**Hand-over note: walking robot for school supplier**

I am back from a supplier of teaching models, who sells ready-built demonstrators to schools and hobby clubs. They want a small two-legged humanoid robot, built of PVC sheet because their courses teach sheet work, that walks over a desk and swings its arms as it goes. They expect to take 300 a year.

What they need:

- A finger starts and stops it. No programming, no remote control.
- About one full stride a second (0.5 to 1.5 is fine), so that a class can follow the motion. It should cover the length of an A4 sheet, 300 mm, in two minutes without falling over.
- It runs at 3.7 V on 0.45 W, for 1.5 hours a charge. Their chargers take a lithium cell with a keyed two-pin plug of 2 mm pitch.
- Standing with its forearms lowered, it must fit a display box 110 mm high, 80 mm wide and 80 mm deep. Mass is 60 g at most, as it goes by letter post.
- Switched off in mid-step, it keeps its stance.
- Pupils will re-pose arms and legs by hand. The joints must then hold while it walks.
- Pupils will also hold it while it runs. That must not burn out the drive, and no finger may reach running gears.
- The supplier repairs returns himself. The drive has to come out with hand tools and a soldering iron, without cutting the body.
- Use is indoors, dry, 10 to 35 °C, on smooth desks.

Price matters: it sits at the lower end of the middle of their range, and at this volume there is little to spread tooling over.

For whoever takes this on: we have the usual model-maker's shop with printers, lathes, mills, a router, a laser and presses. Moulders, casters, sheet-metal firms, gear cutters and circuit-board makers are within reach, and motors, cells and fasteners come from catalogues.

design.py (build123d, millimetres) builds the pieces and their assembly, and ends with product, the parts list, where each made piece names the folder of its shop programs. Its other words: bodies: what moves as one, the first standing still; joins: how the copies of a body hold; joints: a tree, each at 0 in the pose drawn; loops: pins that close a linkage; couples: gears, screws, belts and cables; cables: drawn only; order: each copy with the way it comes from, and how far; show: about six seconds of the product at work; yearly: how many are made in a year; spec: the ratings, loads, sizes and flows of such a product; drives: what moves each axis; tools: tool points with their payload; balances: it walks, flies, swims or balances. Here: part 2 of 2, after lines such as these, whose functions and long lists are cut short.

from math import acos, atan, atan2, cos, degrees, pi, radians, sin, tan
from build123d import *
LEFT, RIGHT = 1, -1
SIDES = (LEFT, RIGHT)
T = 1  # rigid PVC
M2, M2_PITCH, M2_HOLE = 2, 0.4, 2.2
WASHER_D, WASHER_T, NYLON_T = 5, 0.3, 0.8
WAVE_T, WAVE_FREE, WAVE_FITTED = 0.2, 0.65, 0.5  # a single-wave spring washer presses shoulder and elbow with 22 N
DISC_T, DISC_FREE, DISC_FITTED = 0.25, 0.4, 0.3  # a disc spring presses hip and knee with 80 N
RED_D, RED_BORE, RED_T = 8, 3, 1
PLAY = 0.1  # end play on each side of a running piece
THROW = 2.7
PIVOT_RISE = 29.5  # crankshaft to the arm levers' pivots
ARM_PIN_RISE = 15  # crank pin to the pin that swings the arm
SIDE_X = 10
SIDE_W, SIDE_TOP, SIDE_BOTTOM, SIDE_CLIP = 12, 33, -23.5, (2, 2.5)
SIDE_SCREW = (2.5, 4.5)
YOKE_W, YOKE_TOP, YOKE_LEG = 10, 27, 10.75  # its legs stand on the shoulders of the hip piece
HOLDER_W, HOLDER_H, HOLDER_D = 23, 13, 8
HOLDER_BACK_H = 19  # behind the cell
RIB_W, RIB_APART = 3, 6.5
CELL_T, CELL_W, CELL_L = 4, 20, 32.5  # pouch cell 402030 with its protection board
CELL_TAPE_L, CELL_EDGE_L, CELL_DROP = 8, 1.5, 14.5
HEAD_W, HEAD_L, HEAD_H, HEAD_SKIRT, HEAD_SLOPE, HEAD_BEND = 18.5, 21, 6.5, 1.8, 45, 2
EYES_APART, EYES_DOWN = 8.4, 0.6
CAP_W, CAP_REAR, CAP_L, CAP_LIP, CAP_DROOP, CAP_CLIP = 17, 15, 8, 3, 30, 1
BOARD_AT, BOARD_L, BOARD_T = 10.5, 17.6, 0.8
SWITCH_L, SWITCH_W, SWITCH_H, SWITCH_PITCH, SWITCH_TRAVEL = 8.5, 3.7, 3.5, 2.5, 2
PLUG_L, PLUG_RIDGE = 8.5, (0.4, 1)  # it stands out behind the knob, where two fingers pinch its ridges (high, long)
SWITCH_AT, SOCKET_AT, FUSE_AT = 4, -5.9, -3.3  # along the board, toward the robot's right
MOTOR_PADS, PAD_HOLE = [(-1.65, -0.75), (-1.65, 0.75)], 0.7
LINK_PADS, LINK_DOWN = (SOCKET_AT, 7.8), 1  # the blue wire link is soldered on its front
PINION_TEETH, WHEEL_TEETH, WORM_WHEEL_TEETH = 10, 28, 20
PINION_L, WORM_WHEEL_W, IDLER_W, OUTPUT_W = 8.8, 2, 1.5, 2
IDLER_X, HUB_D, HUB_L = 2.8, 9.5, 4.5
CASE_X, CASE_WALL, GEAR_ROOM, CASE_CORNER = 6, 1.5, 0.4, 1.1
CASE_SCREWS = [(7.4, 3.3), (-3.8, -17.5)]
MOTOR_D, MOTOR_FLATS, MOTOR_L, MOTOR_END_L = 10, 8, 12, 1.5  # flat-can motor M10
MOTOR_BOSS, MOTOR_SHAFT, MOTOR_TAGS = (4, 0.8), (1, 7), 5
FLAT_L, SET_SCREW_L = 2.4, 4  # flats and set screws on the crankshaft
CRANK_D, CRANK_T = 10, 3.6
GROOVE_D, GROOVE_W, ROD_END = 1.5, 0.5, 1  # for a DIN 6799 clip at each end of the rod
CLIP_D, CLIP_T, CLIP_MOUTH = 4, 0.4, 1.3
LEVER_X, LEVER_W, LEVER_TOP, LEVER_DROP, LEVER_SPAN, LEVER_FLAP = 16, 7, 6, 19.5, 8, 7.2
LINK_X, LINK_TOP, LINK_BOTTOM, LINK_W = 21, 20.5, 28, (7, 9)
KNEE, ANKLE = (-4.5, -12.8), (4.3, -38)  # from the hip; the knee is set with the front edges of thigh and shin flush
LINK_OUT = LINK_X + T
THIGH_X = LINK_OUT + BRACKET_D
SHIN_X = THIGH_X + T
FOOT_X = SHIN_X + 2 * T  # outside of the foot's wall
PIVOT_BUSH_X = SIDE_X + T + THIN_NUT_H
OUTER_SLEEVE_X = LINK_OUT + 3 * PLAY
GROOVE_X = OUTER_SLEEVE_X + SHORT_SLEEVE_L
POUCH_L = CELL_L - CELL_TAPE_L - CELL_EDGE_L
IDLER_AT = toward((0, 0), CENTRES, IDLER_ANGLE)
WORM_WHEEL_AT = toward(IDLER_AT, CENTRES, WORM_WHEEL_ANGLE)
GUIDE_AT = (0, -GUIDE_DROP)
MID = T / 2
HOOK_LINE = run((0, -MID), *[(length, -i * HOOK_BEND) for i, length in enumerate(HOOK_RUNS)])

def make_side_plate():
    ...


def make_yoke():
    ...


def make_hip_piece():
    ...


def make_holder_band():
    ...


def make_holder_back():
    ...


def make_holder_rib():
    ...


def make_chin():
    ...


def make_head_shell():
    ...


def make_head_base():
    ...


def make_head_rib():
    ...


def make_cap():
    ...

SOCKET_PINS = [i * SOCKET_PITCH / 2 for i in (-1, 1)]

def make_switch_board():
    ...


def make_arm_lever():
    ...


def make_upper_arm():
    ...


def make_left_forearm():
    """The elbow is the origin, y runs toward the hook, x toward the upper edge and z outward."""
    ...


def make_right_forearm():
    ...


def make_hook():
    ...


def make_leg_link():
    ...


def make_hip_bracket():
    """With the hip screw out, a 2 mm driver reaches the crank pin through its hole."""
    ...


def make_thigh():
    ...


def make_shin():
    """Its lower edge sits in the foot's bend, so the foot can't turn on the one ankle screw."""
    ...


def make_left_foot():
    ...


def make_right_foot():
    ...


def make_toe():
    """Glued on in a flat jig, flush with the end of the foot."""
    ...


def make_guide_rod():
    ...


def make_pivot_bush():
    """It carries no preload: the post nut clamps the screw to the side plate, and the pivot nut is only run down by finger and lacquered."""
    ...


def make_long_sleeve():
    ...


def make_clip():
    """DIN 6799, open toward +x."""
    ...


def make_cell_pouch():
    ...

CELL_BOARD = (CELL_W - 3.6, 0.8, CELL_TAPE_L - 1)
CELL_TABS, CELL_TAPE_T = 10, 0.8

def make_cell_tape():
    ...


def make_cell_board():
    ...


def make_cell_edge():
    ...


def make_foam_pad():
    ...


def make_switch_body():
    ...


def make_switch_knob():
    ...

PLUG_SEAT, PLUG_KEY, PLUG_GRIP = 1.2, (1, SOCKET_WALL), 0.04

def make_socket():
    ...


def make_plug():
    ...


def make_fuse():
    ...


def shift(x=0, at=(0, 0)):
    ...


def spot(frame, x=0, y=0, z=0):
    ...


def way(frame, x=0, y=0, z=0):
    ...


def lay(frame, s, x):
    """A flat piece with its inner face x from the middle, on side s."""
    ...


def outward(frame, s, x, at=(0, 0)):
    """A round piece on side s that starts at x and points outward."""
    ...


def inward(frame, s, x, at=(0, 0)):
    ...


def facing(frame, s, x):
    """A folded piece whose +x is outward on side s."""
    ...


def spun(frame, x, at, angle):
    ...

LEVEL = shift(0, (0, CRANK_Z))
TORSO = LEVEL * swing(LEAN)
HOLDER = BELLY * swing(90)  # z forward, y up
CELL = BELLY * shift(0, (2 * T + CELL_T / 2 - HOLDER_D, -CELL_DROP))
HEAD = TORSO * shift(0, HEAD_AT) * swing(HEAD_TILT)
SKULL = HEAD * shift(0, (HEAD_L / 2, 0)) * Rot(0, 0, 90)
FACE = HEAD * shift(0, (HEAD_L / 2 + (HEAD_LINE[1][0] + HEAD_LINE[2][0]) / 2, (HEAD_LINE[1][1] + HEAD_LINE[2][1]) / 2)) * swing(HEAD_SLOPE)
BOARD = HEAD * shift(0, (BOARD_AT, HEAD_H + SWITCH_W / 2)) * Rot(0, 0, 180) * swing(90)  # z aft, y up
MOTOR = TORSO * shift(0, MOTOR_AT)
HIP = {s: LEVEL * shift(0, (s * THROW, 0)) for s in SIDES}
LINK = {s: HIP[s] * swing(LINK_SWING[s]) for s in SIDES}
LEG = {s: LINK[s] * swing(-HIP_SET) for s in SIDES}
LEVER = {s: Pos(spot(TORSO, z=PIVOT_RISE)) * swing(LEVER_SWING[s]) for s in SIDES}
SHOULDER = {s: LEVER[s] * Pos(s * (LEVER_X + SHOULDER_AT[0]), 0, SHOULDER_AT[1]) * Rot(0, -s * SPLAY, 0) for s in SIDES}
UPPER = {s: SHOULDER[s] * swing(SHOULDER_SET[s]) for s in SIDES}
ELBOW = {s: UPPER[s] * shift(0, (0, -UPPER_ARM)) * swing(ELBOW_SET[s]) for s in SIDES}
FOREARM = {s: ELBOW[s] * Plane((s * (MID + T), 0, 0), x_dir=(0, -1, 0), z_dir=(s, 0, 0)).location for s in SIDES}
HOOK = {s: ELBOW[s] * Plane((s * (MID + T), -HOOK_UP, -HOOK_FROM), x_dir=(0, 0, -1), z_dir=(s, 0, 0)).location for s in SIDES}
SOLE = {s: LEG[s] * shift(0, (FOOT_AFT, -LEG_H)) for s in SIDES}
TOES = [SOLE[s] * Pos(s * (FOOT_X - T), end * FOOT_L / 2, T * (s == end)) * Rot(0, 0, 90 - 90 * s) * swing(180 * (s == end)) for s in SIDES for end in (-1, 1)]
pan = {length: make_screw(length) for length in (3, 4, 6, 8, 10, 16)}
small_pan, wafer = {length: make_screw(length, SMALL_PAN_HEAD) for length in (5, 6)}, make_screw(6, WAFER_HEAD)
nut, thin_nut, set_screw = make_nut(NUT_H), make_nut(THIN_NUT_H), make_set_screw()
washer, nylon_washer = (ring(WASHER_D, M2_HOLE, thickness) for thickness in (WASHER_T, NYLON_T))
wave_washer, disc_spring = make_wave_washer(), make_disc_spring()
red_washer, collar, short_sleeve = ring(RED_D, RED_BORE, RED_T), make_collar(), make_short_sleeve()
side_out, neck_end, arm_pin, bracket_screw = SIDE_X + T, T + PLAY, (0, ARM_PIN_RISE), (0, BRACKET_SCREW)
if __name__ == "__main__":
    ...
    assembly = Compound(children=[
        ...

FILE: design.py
        TORSO * Pos(0, SIDE_SCREW[0], 0) * make_hip_piece(),  # Hip piece-1
        *[lay(TORSO, s, SIDE_X) * make_side_plate() for s in SIDES],  # Side plate
        *[outward(TORSO, s, side_out, SIDE_SCREW) * washer for s in SIDES],  # Side washer
        *[outward(TORSO, s, side_out + WASHER_T, SIDE_SCREW) * pan[4] for s in SIDES],  # Side screw
        *[inward(TORSO, s, SIDE_X - T, SIDE_SCREW) * nut for s in SIDES],  # Side nut
        TORSO * Pos(0, (YOKE_W - SIDE_W) / 2, YOKE_TOP) * make_yoke(),  # Yoke-1
        spun(TORSO, 0, GUIDE_AT, 0) * make_guide_rod(),  # Guide rod-1
        *[outward(TORSO, s, side_out, GUIDE_AT) * make_long_sleeve() for s in SIDES],  # Long sleeve
        *[outward(TORSO, s, x, GUIDE_AT) * short_sleeve for x in (CASE_X, OUTER_SLEEVE_X) for s in SIDES],  # Short sleeve
        *[outward(TORSO, s, GROOVE_X + (GROOVE_W - CLIP_T) / 2, GUIDE_AT) * Rot(0, 0, -90) * make_clip() for s in SIDES],  # Rod clip
        HOLDER * Pos(0, -HOLDER_BACK_H / 2, 0) * make_holder_back(),  # Holder back-1
        HOLDER * Pos(0, -HOLDER_H / 2, 0) * make_holder_band(),  # Holder band-1
        *[HOLDER * Pos(s * RIB_APART / 2, -HOLDER_H / 2, HOLDER_D - 2 * T) * make_holder_rib() for s in SIDES],  # Holder rib
        HOLDER * Pos(0, -HOLDER_BACK_H / 2, T) * make_foam_pad(),  # Foam pad-1
        CELL * make_cell_pouch(),  # Cell-1
        CELL * Pos(0, 0, POUCH_L) * make_cell_tape(),  # Cell tape-1
        CELL * Pos(0, (CELL_BOARD[1] - CELL_T) / 2, POUCH_L + CELL_TAPE_L) * make_cell_board(),  # Cell protection board-1
        CELL * Pos(0, 0, POUCH_L + CELL_TAPE_L) * make_cell_edge(),  # Cell edge tape-1
        TORSO * Pos(0, 0, YOKE_TOP) * Rot(0, 0, 90) * make_chin(),  # Chin-1
        SKULL * make_head_base(),  # Head base-1
        SKULL * make_head_shell(),  # Head shell-1
        *[SKULL * Pos(s * RIB_APART / 2, 0, HEAD_H - 2 * T) * make_head_rib() for s in SIDES],  # Head rib
        *[FACE * Pos(s * EYES_APART / 2, -EYES_DOWN, MID) * red_washer for s in SIDES],  # Eye
        BOARD * make_switch_board(),  # Switch board-1
        BOARD * Pos(SWITCH_AT, 0, BOARD_T) * make_switch_body(),  # Switch-1
        BOARD * Pos(SWITCH_AT, 0, BOARD_T) * make_switch_knob(),  # Switch knob-1
        BOARD * Pos(SOCKET_AT, 0, BOARD_T) * make_socket(),  # Socket-1
        BOARD * Pos(SOCKET_AT, 0, BOARD_T + PLUG_SEAT) * make_plug(),  # Plug-1
        BOARD * Pos(FUSE_AT, 0, 0) * make_fuse(),  # Fuse-1
        HEAD * shift(0, (CAP_REAR, HEAD_H + SWITCH_W)) * Rot(0, 0, 90) * make_cap(),  # Cap-1
        *[inward(TORSO, s, SIDE_X, (0, PIVOT_RISE)) * pan[10] for s in SIDES],  # Pivot screw
        *[outward(TORSO, s, side_out, (0, PIVOT_RISE)) * thin_nut for s in SIDES],  # Post nut
        *[outward(TORSO, s, PIVOT_BUSH_X, (0, PIVOT_RISE)) * make_pivot_bush() for s in SIDES],  # Pivot bush
        *[outward(TORSO, s, LEVER_X + neck_end, (0, PIVOT_RISE)) * nylon_washer for s in SIDES],  # Pivot washer
        *[outward(TORSO, s, LEVER_X + neck_end + NYLON_T, (0, PIVOT_RISE)) * nut for s in SIDES],  # Pivot nut
        *[facing(LEVER[s], s, LEVER_X) * make_arm_lever() for s in SIDES],  # Arm lever
        *[lay(UPPER[s], s, MID) * make_upper_arm() for s in SIDES],  # Upper arm
        *[outward(SHOULDER[s], s, MID + T) * wave_washer for s in SIDES],  # Shoulder washer
        *[outward(SHOULDER[s], s, MID + T + WAVE_FITTED) * red_washer for s in SIDES],  # Shoulder cap
        *[outward(SHOULDER[s], s, MID + T + WAVE_FITTED + RED_T) * wafer for s in SIDES],  # Shoulder screw
        *[inward(SHOULDER[s], s, -MID) * nut for s in SIDES],  # Shoulder nut
        FOREARM[LEFT] * make_left_forearm(),  # Left forearm-1
        FOREARM[RIGHT] * make_right_forearm(),  # Right forearm-1
        *[HOOK[s] * make_hook() for s in SIDES],  # Hook
        *[outward(ELBOW[s], s, MID + 2 * T) * small_pan[5] for s in SIDES],  # Elbow screw
        *[inward(ELBOW[s], s, MID) * wave_washer for s in SIDES],  # Elbow washer
        *[inward(ELBOW[s], s, MID - WAVE_FITTED) * nut for s in SIDES],  # Elbow nut
        *[lay(LINK[s], s, LINK_X) * make_leg_link() for s in SIDES],  # Leg link
        *[outward(LINK[s], s, LINK_OUT, arm_pin) * washer for s in SIDES],  # Arm pin washer
        *[outward(LINK[s], s, LINK_OUT + WASHER_T, arm_pin) * pan[8] for s in SIDES],  # Arm pin
        *[inward(LINK[s], s, LINK_X, arm_pin) * nut for s in SIDES],  # Arm pin nut
        *[facing(LINK[s], s, LINK_OUT) * make_hip_bracket() for s in SIDES],  # Hip bracket
        *[outward(LINK[s], s, LINK_OUT + T, bracket_screw) * pan[3] for s in SIDES],  # Bracket screw
        *[inward(LINK[s], s, LINK_X, bracket_screw) * thin_nut for s in SIDES],  # Bracket nut
        *[lay(LEG[s], s, THIGH_X) * make_thigh() for s in SIDES],  # Thigh
        *[outward(LEG[s], s, SHIN_X) * red_washer for s in SIDES],  # Hip cap
        *[outward(LEG[s], s, SHIN_X + RED_T) * wafer for s in SIDES],  # Hip screw
        *[inward(LEG[s], s, THIGH_X - T) * disc_spring for s in SIDES],  # Hip washer
        *[inward(LEG[s], s, THIGH_X - T - DISC_FITTED) * nut for s in SIDES],  # Hip nut
        *[lay(LEG[s], s, SHIN_X) * make_shin() for s in SIDES],  # Shin
        *[outward(LEG[s], s, SHIN_X + T, KNEE) * wafer for s in SIDES],  # Knee screw
        *[inward(LEG[s], s, THIGH_X, KNEE) * disc_spring for s in SIDES],  # Knee washer
        *[inward(LEG[s], s, THIGH_X - DISC_FITTED, KNEE) * nut for s in SIDES],  # Knee nut
        facing(SOLE[LEFT] * Pos(0, 0, T), LEFT, FOOT_X) * make_left_foot(),  # Left foot-1
        facing(SOLE[RIGHT] * Pos(0, 0, T), RIGHT, FOOT_X) * make_right_foot(),  # Right foot-1
        *[place * make_toe() for place in TOES],  # Toe
        *[outward(LEG[s], s, FOOT_X, ANKLE) * small_pan[6] for s in SIDES],  # Ankle screw
        *[inward(LEG[s], s, SHIN_X, ANKLE) * washer for s in SIDES],  # Ankle washer
        *[inward(LEG[s], s, SHIN_X - WASHER_T, ANKLE) * nut for s in SIDES],  # Ankle nut
    ])

NAME = {LEFT: "left", RIGHT: "right"}
ACROSS = (1, 0, 0)


def on(s, *pieces):
    """The copies of these pieces on side s: the left one is the first."""
    return [f"{piece}-{1 if s == LEFT else 2}" for piece in pieces]


def toes(s):
    return ["Toe-1", "Toe-2"] if s == LEFT else ["Toe-3", "Toe-4"]


def foot(s):
    return f"{NAME[s].title()} foot-1"


def forearm(s):
    return f"{NAME[s].title()} forearm-1"


def made(material, finish, *names, **more):
    return {name: {"folder": name.lower().replace(" ", "_"), "material": material, "finish": finish, **more} for name in names}


def bought(what, *names, **more):
    return {name: {"bought": what, **more} for name in names}


def thread(start, end, male=False):
    return {"male": male, "d": M2, "pitch": M2_PITCH, "from": start, "to": end}


def low_screw(head, length, *names):
    return bought(f"{head} screw M2x{length}, cross recess", *names, material="steel", finish="zinc steel", grams=round(0.05 + 0.02 * length, 2),
                  threads=[thread((0, 0, 0), (0, 0, -length), male=True)])


MOTOR_NAME = "micro DC motor M10, 10 x 8 x 12, 3.7 V 0.45 W, 8500 rpm, stall 0.8 mN m at 0.45 A"
CELL_NAME = "lithium polymer pouch cell 402030, 3.7 V, 200 mAh, with protection board and leads"
SWITCH_NAME = "slide switch SPDT, 8.5 x 3.7, 2 mm travel, lever 3"
PIECES = {
    **made("PVC", "#f1efe4 plastic", "Side plate", "Yoke", "Hip piece", "Drive shell", "Holder back", "Holder band", "Holder rib", "Chin", "Head base", "Head shell",
           "Head rib", "Cap", "Arm lever", "Upper arm", "Left forearm", "Right forearm", "Hook", "Leg link", "Hip bracket", "Thigh", "Shin", "Left foot", "Right foot", "Toe"),
    **made("PA6", "black plastic", "Left case"),
    **made("PA6", "black plastic", "Right case", threads=[thread((*at, 0), (*at, -CASE_X)) for at in CASE_SCREWS]),
    **made("acetal (POM)", "#e6e8e6 plastic", "Idler wheel", "Pivot bush"),
    **made("acetal (POM)", "#e6e8e6 plastic", "Output wheel", threads=[thread((0, HUB_D / 2, OUTPUT_W + HUB_L / 2), (0, 0, OUTPUT_W + HUB_L / 2))]),
    **made("aluminium 6061-T6", "aluminium", "Collar", "Crank bush"),
    **made("aluminium 6061-T6", "aluminium", "Crank", threads=[thread((-THROW, 0, CRANK_T), (-THROW, 0, 0)), thread((0, CRANK_D / 2, CRANK_T / 2), (0, 0, CRANK_T / 2))]),
    **made("PA6", "#e9e4c8 plastic", "Worm wheel"),
    **made("PA6", "#d8d592 plastic", "Long sleeve", "Short sleeve"),
    **made("brass C360", "brass", "Worm", "First pinion", "Second pinion"),
    **made("stainless steel 303", "stainless steel", "Guide rod"),
    **made("alloy steel 42CrMo4", "blackened steel", "Crankshaft"),
    **made("FR4", "#7a3414 plastic", "Switch board"),
    **bought(MOTOR_NAME, "Motor", material="steel", finish="zinc steel", grams=3.4),
    **bought(MOTOR_NAME, "Motor shaft", material="steel", finish="steel", grams=0.1),
    **bought(CELL_NAME, "Cell", material="foil pouch, lithium polymer", finish="#c3cbd0 plastic", grams=4.8),
    **bought(CELL_NAME, "Cell tape", material="polyimide tape", finish="#c9a80f plastic", grams=0.15),
    **bought(CELL_NAME, "Cell protection board", material="circuit board", finish="#23381f plastic", grams=0.3),
    **bought(CELL_NAME, "Cell edge tape", material="pvc tape", finish="#1747b5 plastic", grams=0.05),
    **bought("soft foam pad 14 x 17 x 1.5, 12 kPa when squeezed by a third, adhesive on one side", "Foam pad", material="foam", finish="white foam", grams=0.03),
    **bought(SWITCH_NAME, "Switch", material="zinc steel", finish="zinc steel", grams=0.25),
    **bought(SWITCH_NAME, "Switch knob", material="pom", finish="black plastic", grams=0.02),
    **bought("battery socket, keyed, 2 pins, 2 mm pitch, 2 A", "Socket", material="PA6", finish="black plastic", grams=0.1),
    **bought("battery plug with long grip, keyed, 2 pins, 2 mm pitch, 2 A", "Plug", material="PA6", finish="white plastic", grams=0.13),
    **bought("resettable fuse, chip size 1206, holds 0.125 A, trips at 0.3 A", "Fuse", material="circuit board", finish="#23381f plastic", grams=0.01),
    **bought("red fibre washer 3 x 8 x 1", "Eye", "Shoulder cap", "Hip cap", material="vulcanised fibre", finish="#d0302c plastic", grams=0.05),
    **bought("nylon washer M2, 2.2 x 5 x 0.8", "Pivot washer", material="PA6", finish="white plastic", grams=0.015),
    **bought("self-adhesive rubber pad 5 x 4.5 x 1", "Motor pad", material="rubber NBR", finish="black rubber", grams=0.03),
    **bought("DIN6799 1.5", "Rod clip"),
    **bought("ISO2338 1.5x16", "Gear pin"),
    **bought("ISO2338 1.5x12", "Case dowel"),
    **bought("ISO4026 M2x4", "Set screw"),
    **bought("ISO7045 M2x3", "Bracket screw"),
    **bought("ISO7045 M2x4", "Side screw"),
    **bought("ISO7045 M2x6", "Crank pin"),
    **bought("ISO7045 M2x8", "Arm pin"),
    **bought("ISO7045 M2x10", "Case screw", "Pivot screw"),
    **bought("ISO7045 M2x16", "Shell screw"),
    **low_screw("small pan head", 5, "Elbow screw"),
    **low_screw("small pan head", 6, "Ankle screw"),
    **low_screw("wafer head", 6, "Shoulder screw", "Hip screw", "Knee screw"),
    **bought("ISO4032 M2", "Shell nut", "Side nut", "Pivot nut", "Shoulder nut", "Elbow nut", "Arm pin nut", "Hip nut", "Knee nut", "Ankle nut"),
    **bought("ISO4035 M2", "Post nut", "Bracket nut"),
    **bought("ISO7089 M2", "Crank washer", "Shell washer", "Side washer", "Arm pin washer", "Ankle washer"),
    **bought("wave spring washer 2.2 x 5 x 0.2, one wave, free height 0.65, 145 N/mm", "Shoulder washer", "Elbow washer",
             material="spring steel", finish="zinc steel", grams=0.025, flexible=True),
    **bought("disc spring 2.2 x 5 x 0.25, free height 0.4, 80 N at 0.3", "Hip washer", "Knee washer", material="spring steel", finish="zinc steel", grams=0.03, flexible=True),
}

BODIES = {
    "torso": ["Right case-1"],
    "rotor": ["Motor shaft-1", "Worm-1"],
    "worm gear": ["Worm wheel-1", "First pinion-1"],
    "idler gear": ["Idler wheel-1", "Second pinion-1"],
    "crankshaft": ["Crankshaft-1", "Output wheel-1", "Set screw-1", "Set screw-2", "Set screw-3",
                   *[copy for s in SIDES for copy in on(s, "Collar", "Crank", "Crank bush", "Crank washer", "Crank pin")]],
    "knob": ["Switch knob-1"],
}
JOINS = [
    ["Worm wheel-1", "First pinion-1", "press"], ["Idler wheel-1", "Second pinion-1", "press"],
    *[[copy, "Right case-1", "press"] for copy in ("Gear pin-1", "Gear pin-2", "Case dowel-1", "Case dowel-2")],
    ["Rod clip-1", "Guide rod-1", "snap"], ["Rod clip-2", "Guide rod-1", "snap"],
    ["Switch-1", "Switch board-1", "solder"], ["Socket-1", "Switch board-1", "solder"], ["Fuse-1", "Switch board-1", "solder"],
    ["Plug-1", "Socket-1", "press"],  # held by the friction of its contacts and pulled by hand
    *[["Cell tape-1", part, "glue"] for part in ("Cell-1", "Cell protection board-1", "Cell edge tape-1")],  # taped by the cell's maker
    ["Foam pad-1", "Holder back-1", "glue"],
    *[[part, sheet, "glue"] for part in ("Switch-1", "Socket-1", "Switch board-1") for sheet in ("Head shell-1", "Cap-1")],  # the plug's push goes straight into head and cap
    *[[a, b, "glue"] for a, b in (
        ("Worm-1", "Motor shaft-1"), ("Motor pad-1", "Motor-1"), ("Hip piece-1", "Drive shell-1"), ("Holder back-1", "Drive shell-1"), ("Holder band-1", "Holder back-1"),
        ("Chin-1", "Yoke-1"), ("Head base-1", "Chin-1"), ("Head shell-1", "Head base-1"))],
]
# The three set screws have locking lacquer too, and the leads of the motor a spot of hot melt at each end: neither is listed
JOINTS = [
    {"name": "crank", "type": "hinge", "on": "torso", "moves": "crankshaft", "at": spot(LEVEL), "axis": ACROSS},
    {"name": "idler gear", "type": "hinge", "on": "torso", "moves": "idler gear", "at": spot(TORSO, 0, *IDLER_AT), "axis": ACROSS},
    {"name": "worm gear", "type": "hinge", "on": "torso", "moves": "worm gear", "at": spot(TORSO, 0, *WORM_WHEEL_AT), "axis": ACROSS},
    {"name": "rotor", "type": "hinge", "on": "torso", "moves": "rotor", "at": spot(MOTOR), "axis": way(MOTOR, z=1)},
    {"name": "switch", "type": "slide", "on": "torso", "moves": "knob", "at": spot(BOARD, SWITCH_AT, 0, BOARD_T + SWITCH_H), "axis": way(BOARD, x=1), "range": [0, SWITCH_TRAVEL]},
]
LOOPS = []
# Each joint that is set by hand has a spring under its lacquered screw or nut, so it keeps its friction when the PVC creeps, wears or cools.
SET_RANGES = {
    LEFT: {"shoulder": [-284, 24], "elbow": [-85, 38], "hip": [-54, 172], "knee": [-94, 25]},
    RIGHT: {"shoulder": [-282, 28], "elbow": [-88, 49], "hip": [-83, 158], "knee": [-96, 25]},
}
for s in SIDES:
    side = NAME[s]
    BODIES |= {
        f"{side} link": on(s, "Leg link", "Arm pin", "Arm pin washer", "Arm pin nut", "Hip bracket", "Bracket screw", "Bracket nut", "Hip screw", "Hip cap", "Hip washer", "Hip nut"),
        f"{side} thigh": on(s, "Thigh", "Knee screw", "Knee washer", "Knee nut"),
        f"{side} shin": [*on(s, "Shin", "Ankle screw", "Ankle washer", "Ankle nut"), foot(s), *toes(s)],
        f"{side} lever": on(s, "Arm lever", "Shoulder screw", "Shoulder cap", "Shoulder washer", "Shoulder nut"),
        f"{side} upper arm": on(s, "Upper arm", "Elbow screw", "Elbow washer", "Elbow nut"),
        f"{side} forearm": [forearm(s), *on(s, "Hook")],
    }
    JOINS += [[*pair, "glue"] for pair in (  # nuts that no spanner reaches are tacked to their sheet
        ("Yoke-1", *on(s, "Side plate")), (*on(s, "Holder rib"), "Holder band-1"), (*on(s, "Head rib"), "Head shell-1"), (*on(s, "Eye"), "Head shell-1"),
        (*on(s, "Side nut"), "Hip piece-1"), on(s, "Shoulder nut", "Arm lever"), on(s, "Bracket nut", "Leg link"), on(s, "Hip bracket", "Leg link"),
        (*on(s, "Hook"), forearm(s)), *[(toe, foot(s)) for toe in toes(s)])]
    JOINS += [[*on(s, *pair), "glue"] for pair in (  # a spot of locking lacquer on the thread, which a driver breaks
        ("Crank pin", "Crank"), ("Pivot screw", "Post nut"), ("Pivot screw", "Pivot nut"), ("Arm pin", "Arm pin nut"), ("Shoulder screw", "Shoulder nut"),
        ("Elbow screw", "Elbow nut"), ("Hip screw", "Hip nut"), ("Knee screw", "Knee nut"), ("Ankle screw", "Ankle nut"))]
    JOINTS += [
        {"name": f"{side} crank pin", "type": "hinge", "on": "crankshaft", "moves": f"{side} link", "at": spot(HIP[s], s * (LINK_X + MID)), "axis": ACROSS},
        {"name": f"{side} arm swing", "type": "hinge", "on": "torso", "moves": f"{side} lever", "at": spot(LEVER[s], s * (LEVER_X + MID)), "axis": ACROSS},
        *[{"name": f"{side} {name}", "type": "hinge", "on": f"{side} {parent}", "moves": f"{side} {child}", "at": spot(frame, s * x), "axis": way(frame, x=1),
           "range": SET_RANGES[s][name], "holds_by": pair, "lifted": name in ("hip", "knee")}
          for name, parent, child, frame, x, pair in (
              ("hip", "link", "thigh", LEG[s], THIGH_X, on(s, "Hip bracket", "Thigh")),
              ("knee", "thigh", "shin", LEG[s] * shift(0, KNEE), SHIN_X, on(s, "Thigh", "Shin")),
              ("shoulder", "lever", "upper arm", SHOULDER[s], MID, on(s, "Arm lever", "Upper arm")),
              ("elbow", "upper arm", "forearm", ELBOW[s], MID + T, [*on(s, "Upper arm"), forearm(s)]))],
    ]
    LOOPS += [
        {"between": [f"{side} link", "torso"], "type": "slot", "at": spot(TORSO, s * (LINK_X + MID), *GUIDE_AT), "axis": ACROSS, "along": way(LINK[s], z=1)},
        {"between": [f"{side} lever", f"{side} link"], "type": "slot", "at": spot(LINK[s], s * (LEVER_X + MID), 0, ARM_PIN_RISE), "axis": ACROSS, "along": way(LEVER[s], z=1)},
    ]


def put(copies, direction, travel=20):
    return {"put": copies, "from": direction, "travel": travel}


def each(direction, *copies, travel=20):
    return [put([copy], direction, travel) for copy in copies]


def group(name, first, *steps):
    return {"group": name, "steps": [{"put": first}, *steps]}


def slipped_in(copy, along, aside):
    """A washer or nut that is brought in from the side and then run onto its screw."""
    return {"put": [copy], "path": [along, aside]}


# To take the drive out: stop it with the set screws pointing aft, slacken those of the cranks and pull the clips. Each leg comes off with its link and crank,
# and keeps its setting. Run the shaft on until its flats face up, slacken the third screw through the key hole, draw crankshaft and guide rod out sideways
# and undo the side screws: gearbox, shell and holder slide forward out of the frame.
# A dead motor is first unsoldered and pulled 6 mm down, so that the shaft turns by hand.
FROM_LEFT, FROM_RIGHT, UP = (1, 0, 0), (-1, 0, 0), (0, 0, 1)
ORDER = [
    group("motor", ["Motor-1", "Motor shaft-1"], put(["Worm-1"], way(MOTOR, z=1), 10), put(["Motor pad-1"], FROM_LEFT, 5)),
    group("worm gear", ["First pinion-1"], put(["Worm wheel-1"], FROM_RIGHT, 10)),
    group("idler gear", ["Second pinion-1"], put(["Idler wheel-1"], FROM_LEFT, 10)),
    group("crankshaft", ["Crankshaft-1"], put(["Output wheel-1"], FROM_RIGHT, 30), put(["Set screw-2"], UP, 10)),
    {"put": ["Right case-1"]},
    put(["Gear pin-1", "Gear pin-2", "Case dowel-1", "Case dowel-2"], FROM_LEFT),
    *each(FROM_LEFT, "@crankshaft", "@worm gear", "@motor", "@idler gear", "Left case-1", travel=35),
    put(["Case screw-1", "Case screw-2"], FROM_LEFT),
    put(["Drive shell-1"], way(TORSO, z=1), 30),
    put(["Shell screw-1"], FROM_LEFT),
    *each(FROM_RIGHT, "Shell washer-1", "Shell nut-1"),
    put(["Guide rod-1"], FROM_LEFT, 45),
    group("hip piece", ["Hip piece-1"], put(["Side nut-1"], FROM_RIGHT, 5), put(["Side nut-2"], FROM_LEFT, 5)),
    put(["@hip piece"], way(TORSO, z=1), 30),
]
for s in SIDES:
    out, back, side = (s, 0, 0), (-s, 0, 0), NAME[s]
    ORDER += [
        *each(out, *on(s, "Short sleeve"), travel=30),
        group(f"{side} side", on(s, "Side plate"), *each(back, *on(s, "Pivot screw")), *each(out, *on(s, "Post nut", "Pivot bush", "Arm lever")),
              slipped_in(*on(s, "Pivot washer"), (3.2 * s, 0, 0), way(LEVER[s], y=-12)), slipped_in(*on(s, "Pivot nut"), (2.4 * s, 0, 0), way(LEVER[s], y=-12))),
        *each(out, f"@{side} side", *on(s, "Side washer", "Side screw", "Long sleeve", "Collar", "Crank"), travel=30),
        put(["Set screw-1" if s == LEFT else "Set screw-3"], UP, SET_SCREW_L + 0.5),
        group(f"{side} link", on(s, "Leg link"), *each(out, *on(s, "Arm pin washer", "Arm pin")), *each(back, *on(s, "Arm pin nut", "Bracket nut"))),
        *each(out, *on(s, "Crank bush"), f"@{side} link", *on(s, "Crank washer", "Crank pin"), "Short sleeve-3" if s == LEFT else "Short sleeve-4"),
        put(on(s, "Rod clip"), way(TORSO, y=1), 6),
    ]
ORDER += [put(["Yoke-1"], way(TORSO, y=-1))]
for s in SIDES:
    out, back, side = way(SHOULDER[s], x=s), way(SHOULDER[s], x=-s), NAME[s]
    ORDER += [
        group(f"{side} arm", [forearm(s)], *each(back, *on(s, "Hook", "Upper arm")), *each(out, *on(s, "Elbow screw")), *each(back, *on(s, "Elbow washer", "Elbow nut"))),
        put(on(s, "Shoulder nut"), way(LEVER[s], y=-1), 12),
        *each(out, f"@{side} arm", *on(s, "Shoulder washer", "Shoulder cap", "Shoulder screw")),
    ]
ORDER += [
    group("holder", ["Holder band-1"], put(["Holder rib-1", "Holder rib-2"], way(HOLDER, z=-1))),
    *each(way(HOLDER, z=1), "Holder back-1", "Foam pad-1"),
    put(["@holder"], way(HOLDER, z=1)),
    group("board", ["Switch board-1"], put(["Switch-1", "Switch knob-1"], way(BOARD, z=1), 10), put(["Socket-1"], way(BOARD, z=1), 10),
          put(["Fuse-1"], way(BOARD, z=-1), 10)),
    group("head", ["Head shell-1"], put(["Head rib-1", "Head rib-2"], way(HEAD, z=-1), 10), *each(way(HEAD, z=-1), "Head base-1", "Chin-1"),
          put(["Eye-1", "Eye-2"], way(FACE, z=1), 10), *each(way(HEAD, z=1), "@board", "Cap-1")),
    put(["@head"], way(TORSO, z=1)),
    {"put": ["Cell-1", "Cell tape-1", "Cell protection board-1", "Cell edge tape-1"],  # slid in from below, leads first; it comes out the same way, tipped forward between the feet
     "path": [way(HOLDER, y=CELL_DROP - CELL_L - HOLDER_H - PLAY), way(HOLDER, z=25)]},
    put(["Plug-1"], way(BOARD, z=1), 10),
]
for s in SIDES:
    out, back, side = (s, 0, 0), (-s, 0, 0), NAME[s]
    ORDER += [  # knee and hip are set to their marks before their nuts are tightened
        group(f"{side} leg", [foot(s)], put(toes(s), way(LEG[s], z=-1), 5), *each(back, *on(s, "Shin")), *each(out, *on(s, "Ankle screw")),
              *each(back, *on(s, "Ankle washer", "Ankle nut", "Thigh")), *each(out, *on(s, "Knee screw")), *each(back, *on(s, "Knee washer", "Knee nut", "Hip bracket")),
              *each(out, *on(s, "Hip cap", "Hip screw")), *each(back, *on(s, "Hip washer", "Hip nut"))),
        *each(out, f"@{side} leg", *on(s, "Bracket screw")),
    ]


def lead(d, finish, *points):
    """A wire on the torso through points (frame, place, direction)."""
    return {"d": d, "finish": finish, "through": [["torso", spot(frame, *at), way(frame, *heading)] for frame, at, heading in points]}


# One rail: the cell, 3.7 V (3.0 to 4.2), 0.12 A at the rated load. Its own protection board guards it against a short and against running flat.
# A resettable fuse on the switch board (1.5 ohms, holds 0.125 A, trips at 0.3 A) guards the motor, which takes 0.38 A through it when stalled
# Red lead, plug, socket, fuse, blue link, switch (0.5 A), blue lead, motor, blue lead, socket, plug, black lead. The switch is the only stop;
# there is no driver, brake or sensor. The plug is pulled to charge the cell. No wire crosses a joint.
PLUG_END = BOARD_T + PLUG_SEAT + PLUG_L
TAG_END = -MOTOR_L - MOTOR_END_L
CABLES = [
    *[lead(0.5, "nickel", (CELL, (s * CELL_TABS / 2, 0.5, POUCH_L), (0, 0, 1)), (CELL, (s * CELL_TABS / 2, CELL_BOARD[1] - CELL_T / 2, POUCH_L + 4.5), (0, -1, 1))) for s in SIDES],
    lead(1, "#c8201e plastic", (CELL, (CELL_W / 2 - 1, -0.55, CELL_L), (1, 0, 1)), (CELL, (10, -0.55, CELL_L + 2.4), (0, 0, 1)), (CELL, (6.8, -0.3, CELL_L + 5.4), (-1, 0.1, 0)),
         (TORSO, (0, -9.3, 26), (-1, 0.2, -0.2)), (TORSO, (-3.5, -5, 24.5), (0, 1, -0.2)), (TORSO, (2.5, 3.5, 24), (0.7, 1, 0.1)), (TORSO, (5.3, 11, 31), (0, 0.5, 1)),
         (BOARD, (SOCKET_AT + SOCKET_PINS[1], -3.5, PLUG_END + 3.5), (0, 1, 0)), (BOARD, (SOCKET_AT + SOCKET_PINS[1], 0, PLUG_END), (0, 0, -1))),
    lead(1, "black plastic", (CELL, (CELL_W / 2 - 1, 0.55, CELL_L), (1, 0, 1)), (CELL, (10.3, 0.55, CELL_L + 3), (0, 0, 1)), (CELL, (6.5, -0.7, CELL_L + 6.6), (-1, -0.4, 0)),
         (TORSO, (-0.5, -10.3, 25), (-1, 0.4, -0.4)), (TORSO, (-4.8, -5, 22.8), (0, 1, 0)), (TORSO, (3.5, 3, 22.5), (0.8, 1, 0.2)), (TORSO, (7.3, 10.5, 31), (0, 0.5, 1)),
         (BOARD, (SOCKET_AT + SOCKET_PINS[0], -3.5, PLUG_END + 3.5), (0, 1, 0)), (BOARD, (SOCKET_AT + SOCKET_PINS[0], 0, PLUG_END), (0, 0, -1))),
    lead(1.2, "#14307f plastic", (BOARD, (LINK_PADS[0], -LINK_DOWN, 0), (0, 0, -1)), (BOARD, (LINK_PADS[0] + 3.9, -1.1, -3.9), (1, 0, 0)),
         (BOARD, (LINK_PADS[1] - 3.9, -1.1, -3.9), (1, 0, 0)), (BOARD, (LINK_PADS[1], -LINK_DOWN, 0), (0, 0, 1))),
    lead(1.2, "#14307f plastic", (BOARD, (*MOTOR_PADS[0], BOARD_T), (0, 0, 1)), (BOARD, (-0.5, -2.8, 10), (0.2, -0.7, 1)), (TORSO, (-1, 16, 30), (-0.1, 0.2, -1)),
         (TORSO, (-7.5, 9, 10), (-0.2, -0.2, -1)), (TORSO, (-8.2, 8, -8), (0, -0.5, -1)), (TORSO, (-8.2, -3.8, -19), (0, 0, -1)), (TORSO, (-6, 2, -30), (0.5, 1, -0.6)),
         (MOTOR, (-MOTOR_TAGS / 2, 0, TAG_END), (0.6, 0.6, 0.5))),
    lead(1.2, "#14307f plastic", (BOARD, (*MOTOR_PADS[1], BOARD_T), (0, 0, 1)), (BOARD, (-1.3, -1.5, 10.5), (0, -0.7, 1)), (TORSO, (6, 16, 31), (0.3, -0.2, -1)),
         (TORSO, (7.7, 10, 19), (0.1, -0.3, -1)), (TORSO, (8.8, 9, 6), (0, 0, -1)), (TORSO, (8.2, 6, -22), (0, 0, -1)),
         (MOTOR, (MOTOR_TAGS / 2, 0, TAG_END), (-1, 0, 0))),
]

STAGE = -WHEEL_TEETH / PINION_TEETH
product = {
    "name": "Walking biped robot",
    "yearly": 300,
    "pieces": PIECES,
    "bodies": BODIES,
    "joins": JOINS,
    "joints": JOINTS,
    "loops": LOOPS,
    "couples": [
        {"follows": "idler gear", "drive": "crank", "ratio": STAGE, "between": ["Second pinion-1", "Output wheel-1"]},
        {"follows": "worm gear", "drive": "idler gear", "ratio": STAGE, "between": ["First pinion-1", "Idler wheel-1"]},
        {"follows": "rotor", "drive": "worm gear", "ratio": -WORM_WHEEL_TEETH, "between": ["Worm-1", "Worm wheel-1"]},
    ],
    # 157 to 1 at 35 % efficiency, from 0.2 mN m running and 0.68 mN m stalled behind the fuse
    "drives": [{"joint": "crank", "by": ["Motor-1", "Motor shaft-1"], "rated": 0.011, "peak": 0.037, "speed": 325}],
    "tools": [{"on": on(s, "Hook")[0], "at": spot(HOOK[s], HOOK_LINE[2][0], 0, HOOK_LINE[2][1]), "payload_kg": 0} for s in SIDES],  # the hooks are ornaments
    "balances": True,
    "cables": CABLES,
    "order": ORDER,
    "show": [
        {"move": {"switch": SWITCH_TRAVEL}, "seconds": 0.5},
        {"move": {"crank": -1440}, "seconds": 4.6, "steady": True},  # it shuffles: the unloaded foot slides forward while its crank pin goes back over the top
        {"move": {"switch": 0}, "seconds": 0.5},
    ],
    "spec": {"grams": 49, "volts": 3.7, "watts": 0.45, "run_hours": 1.5},
}
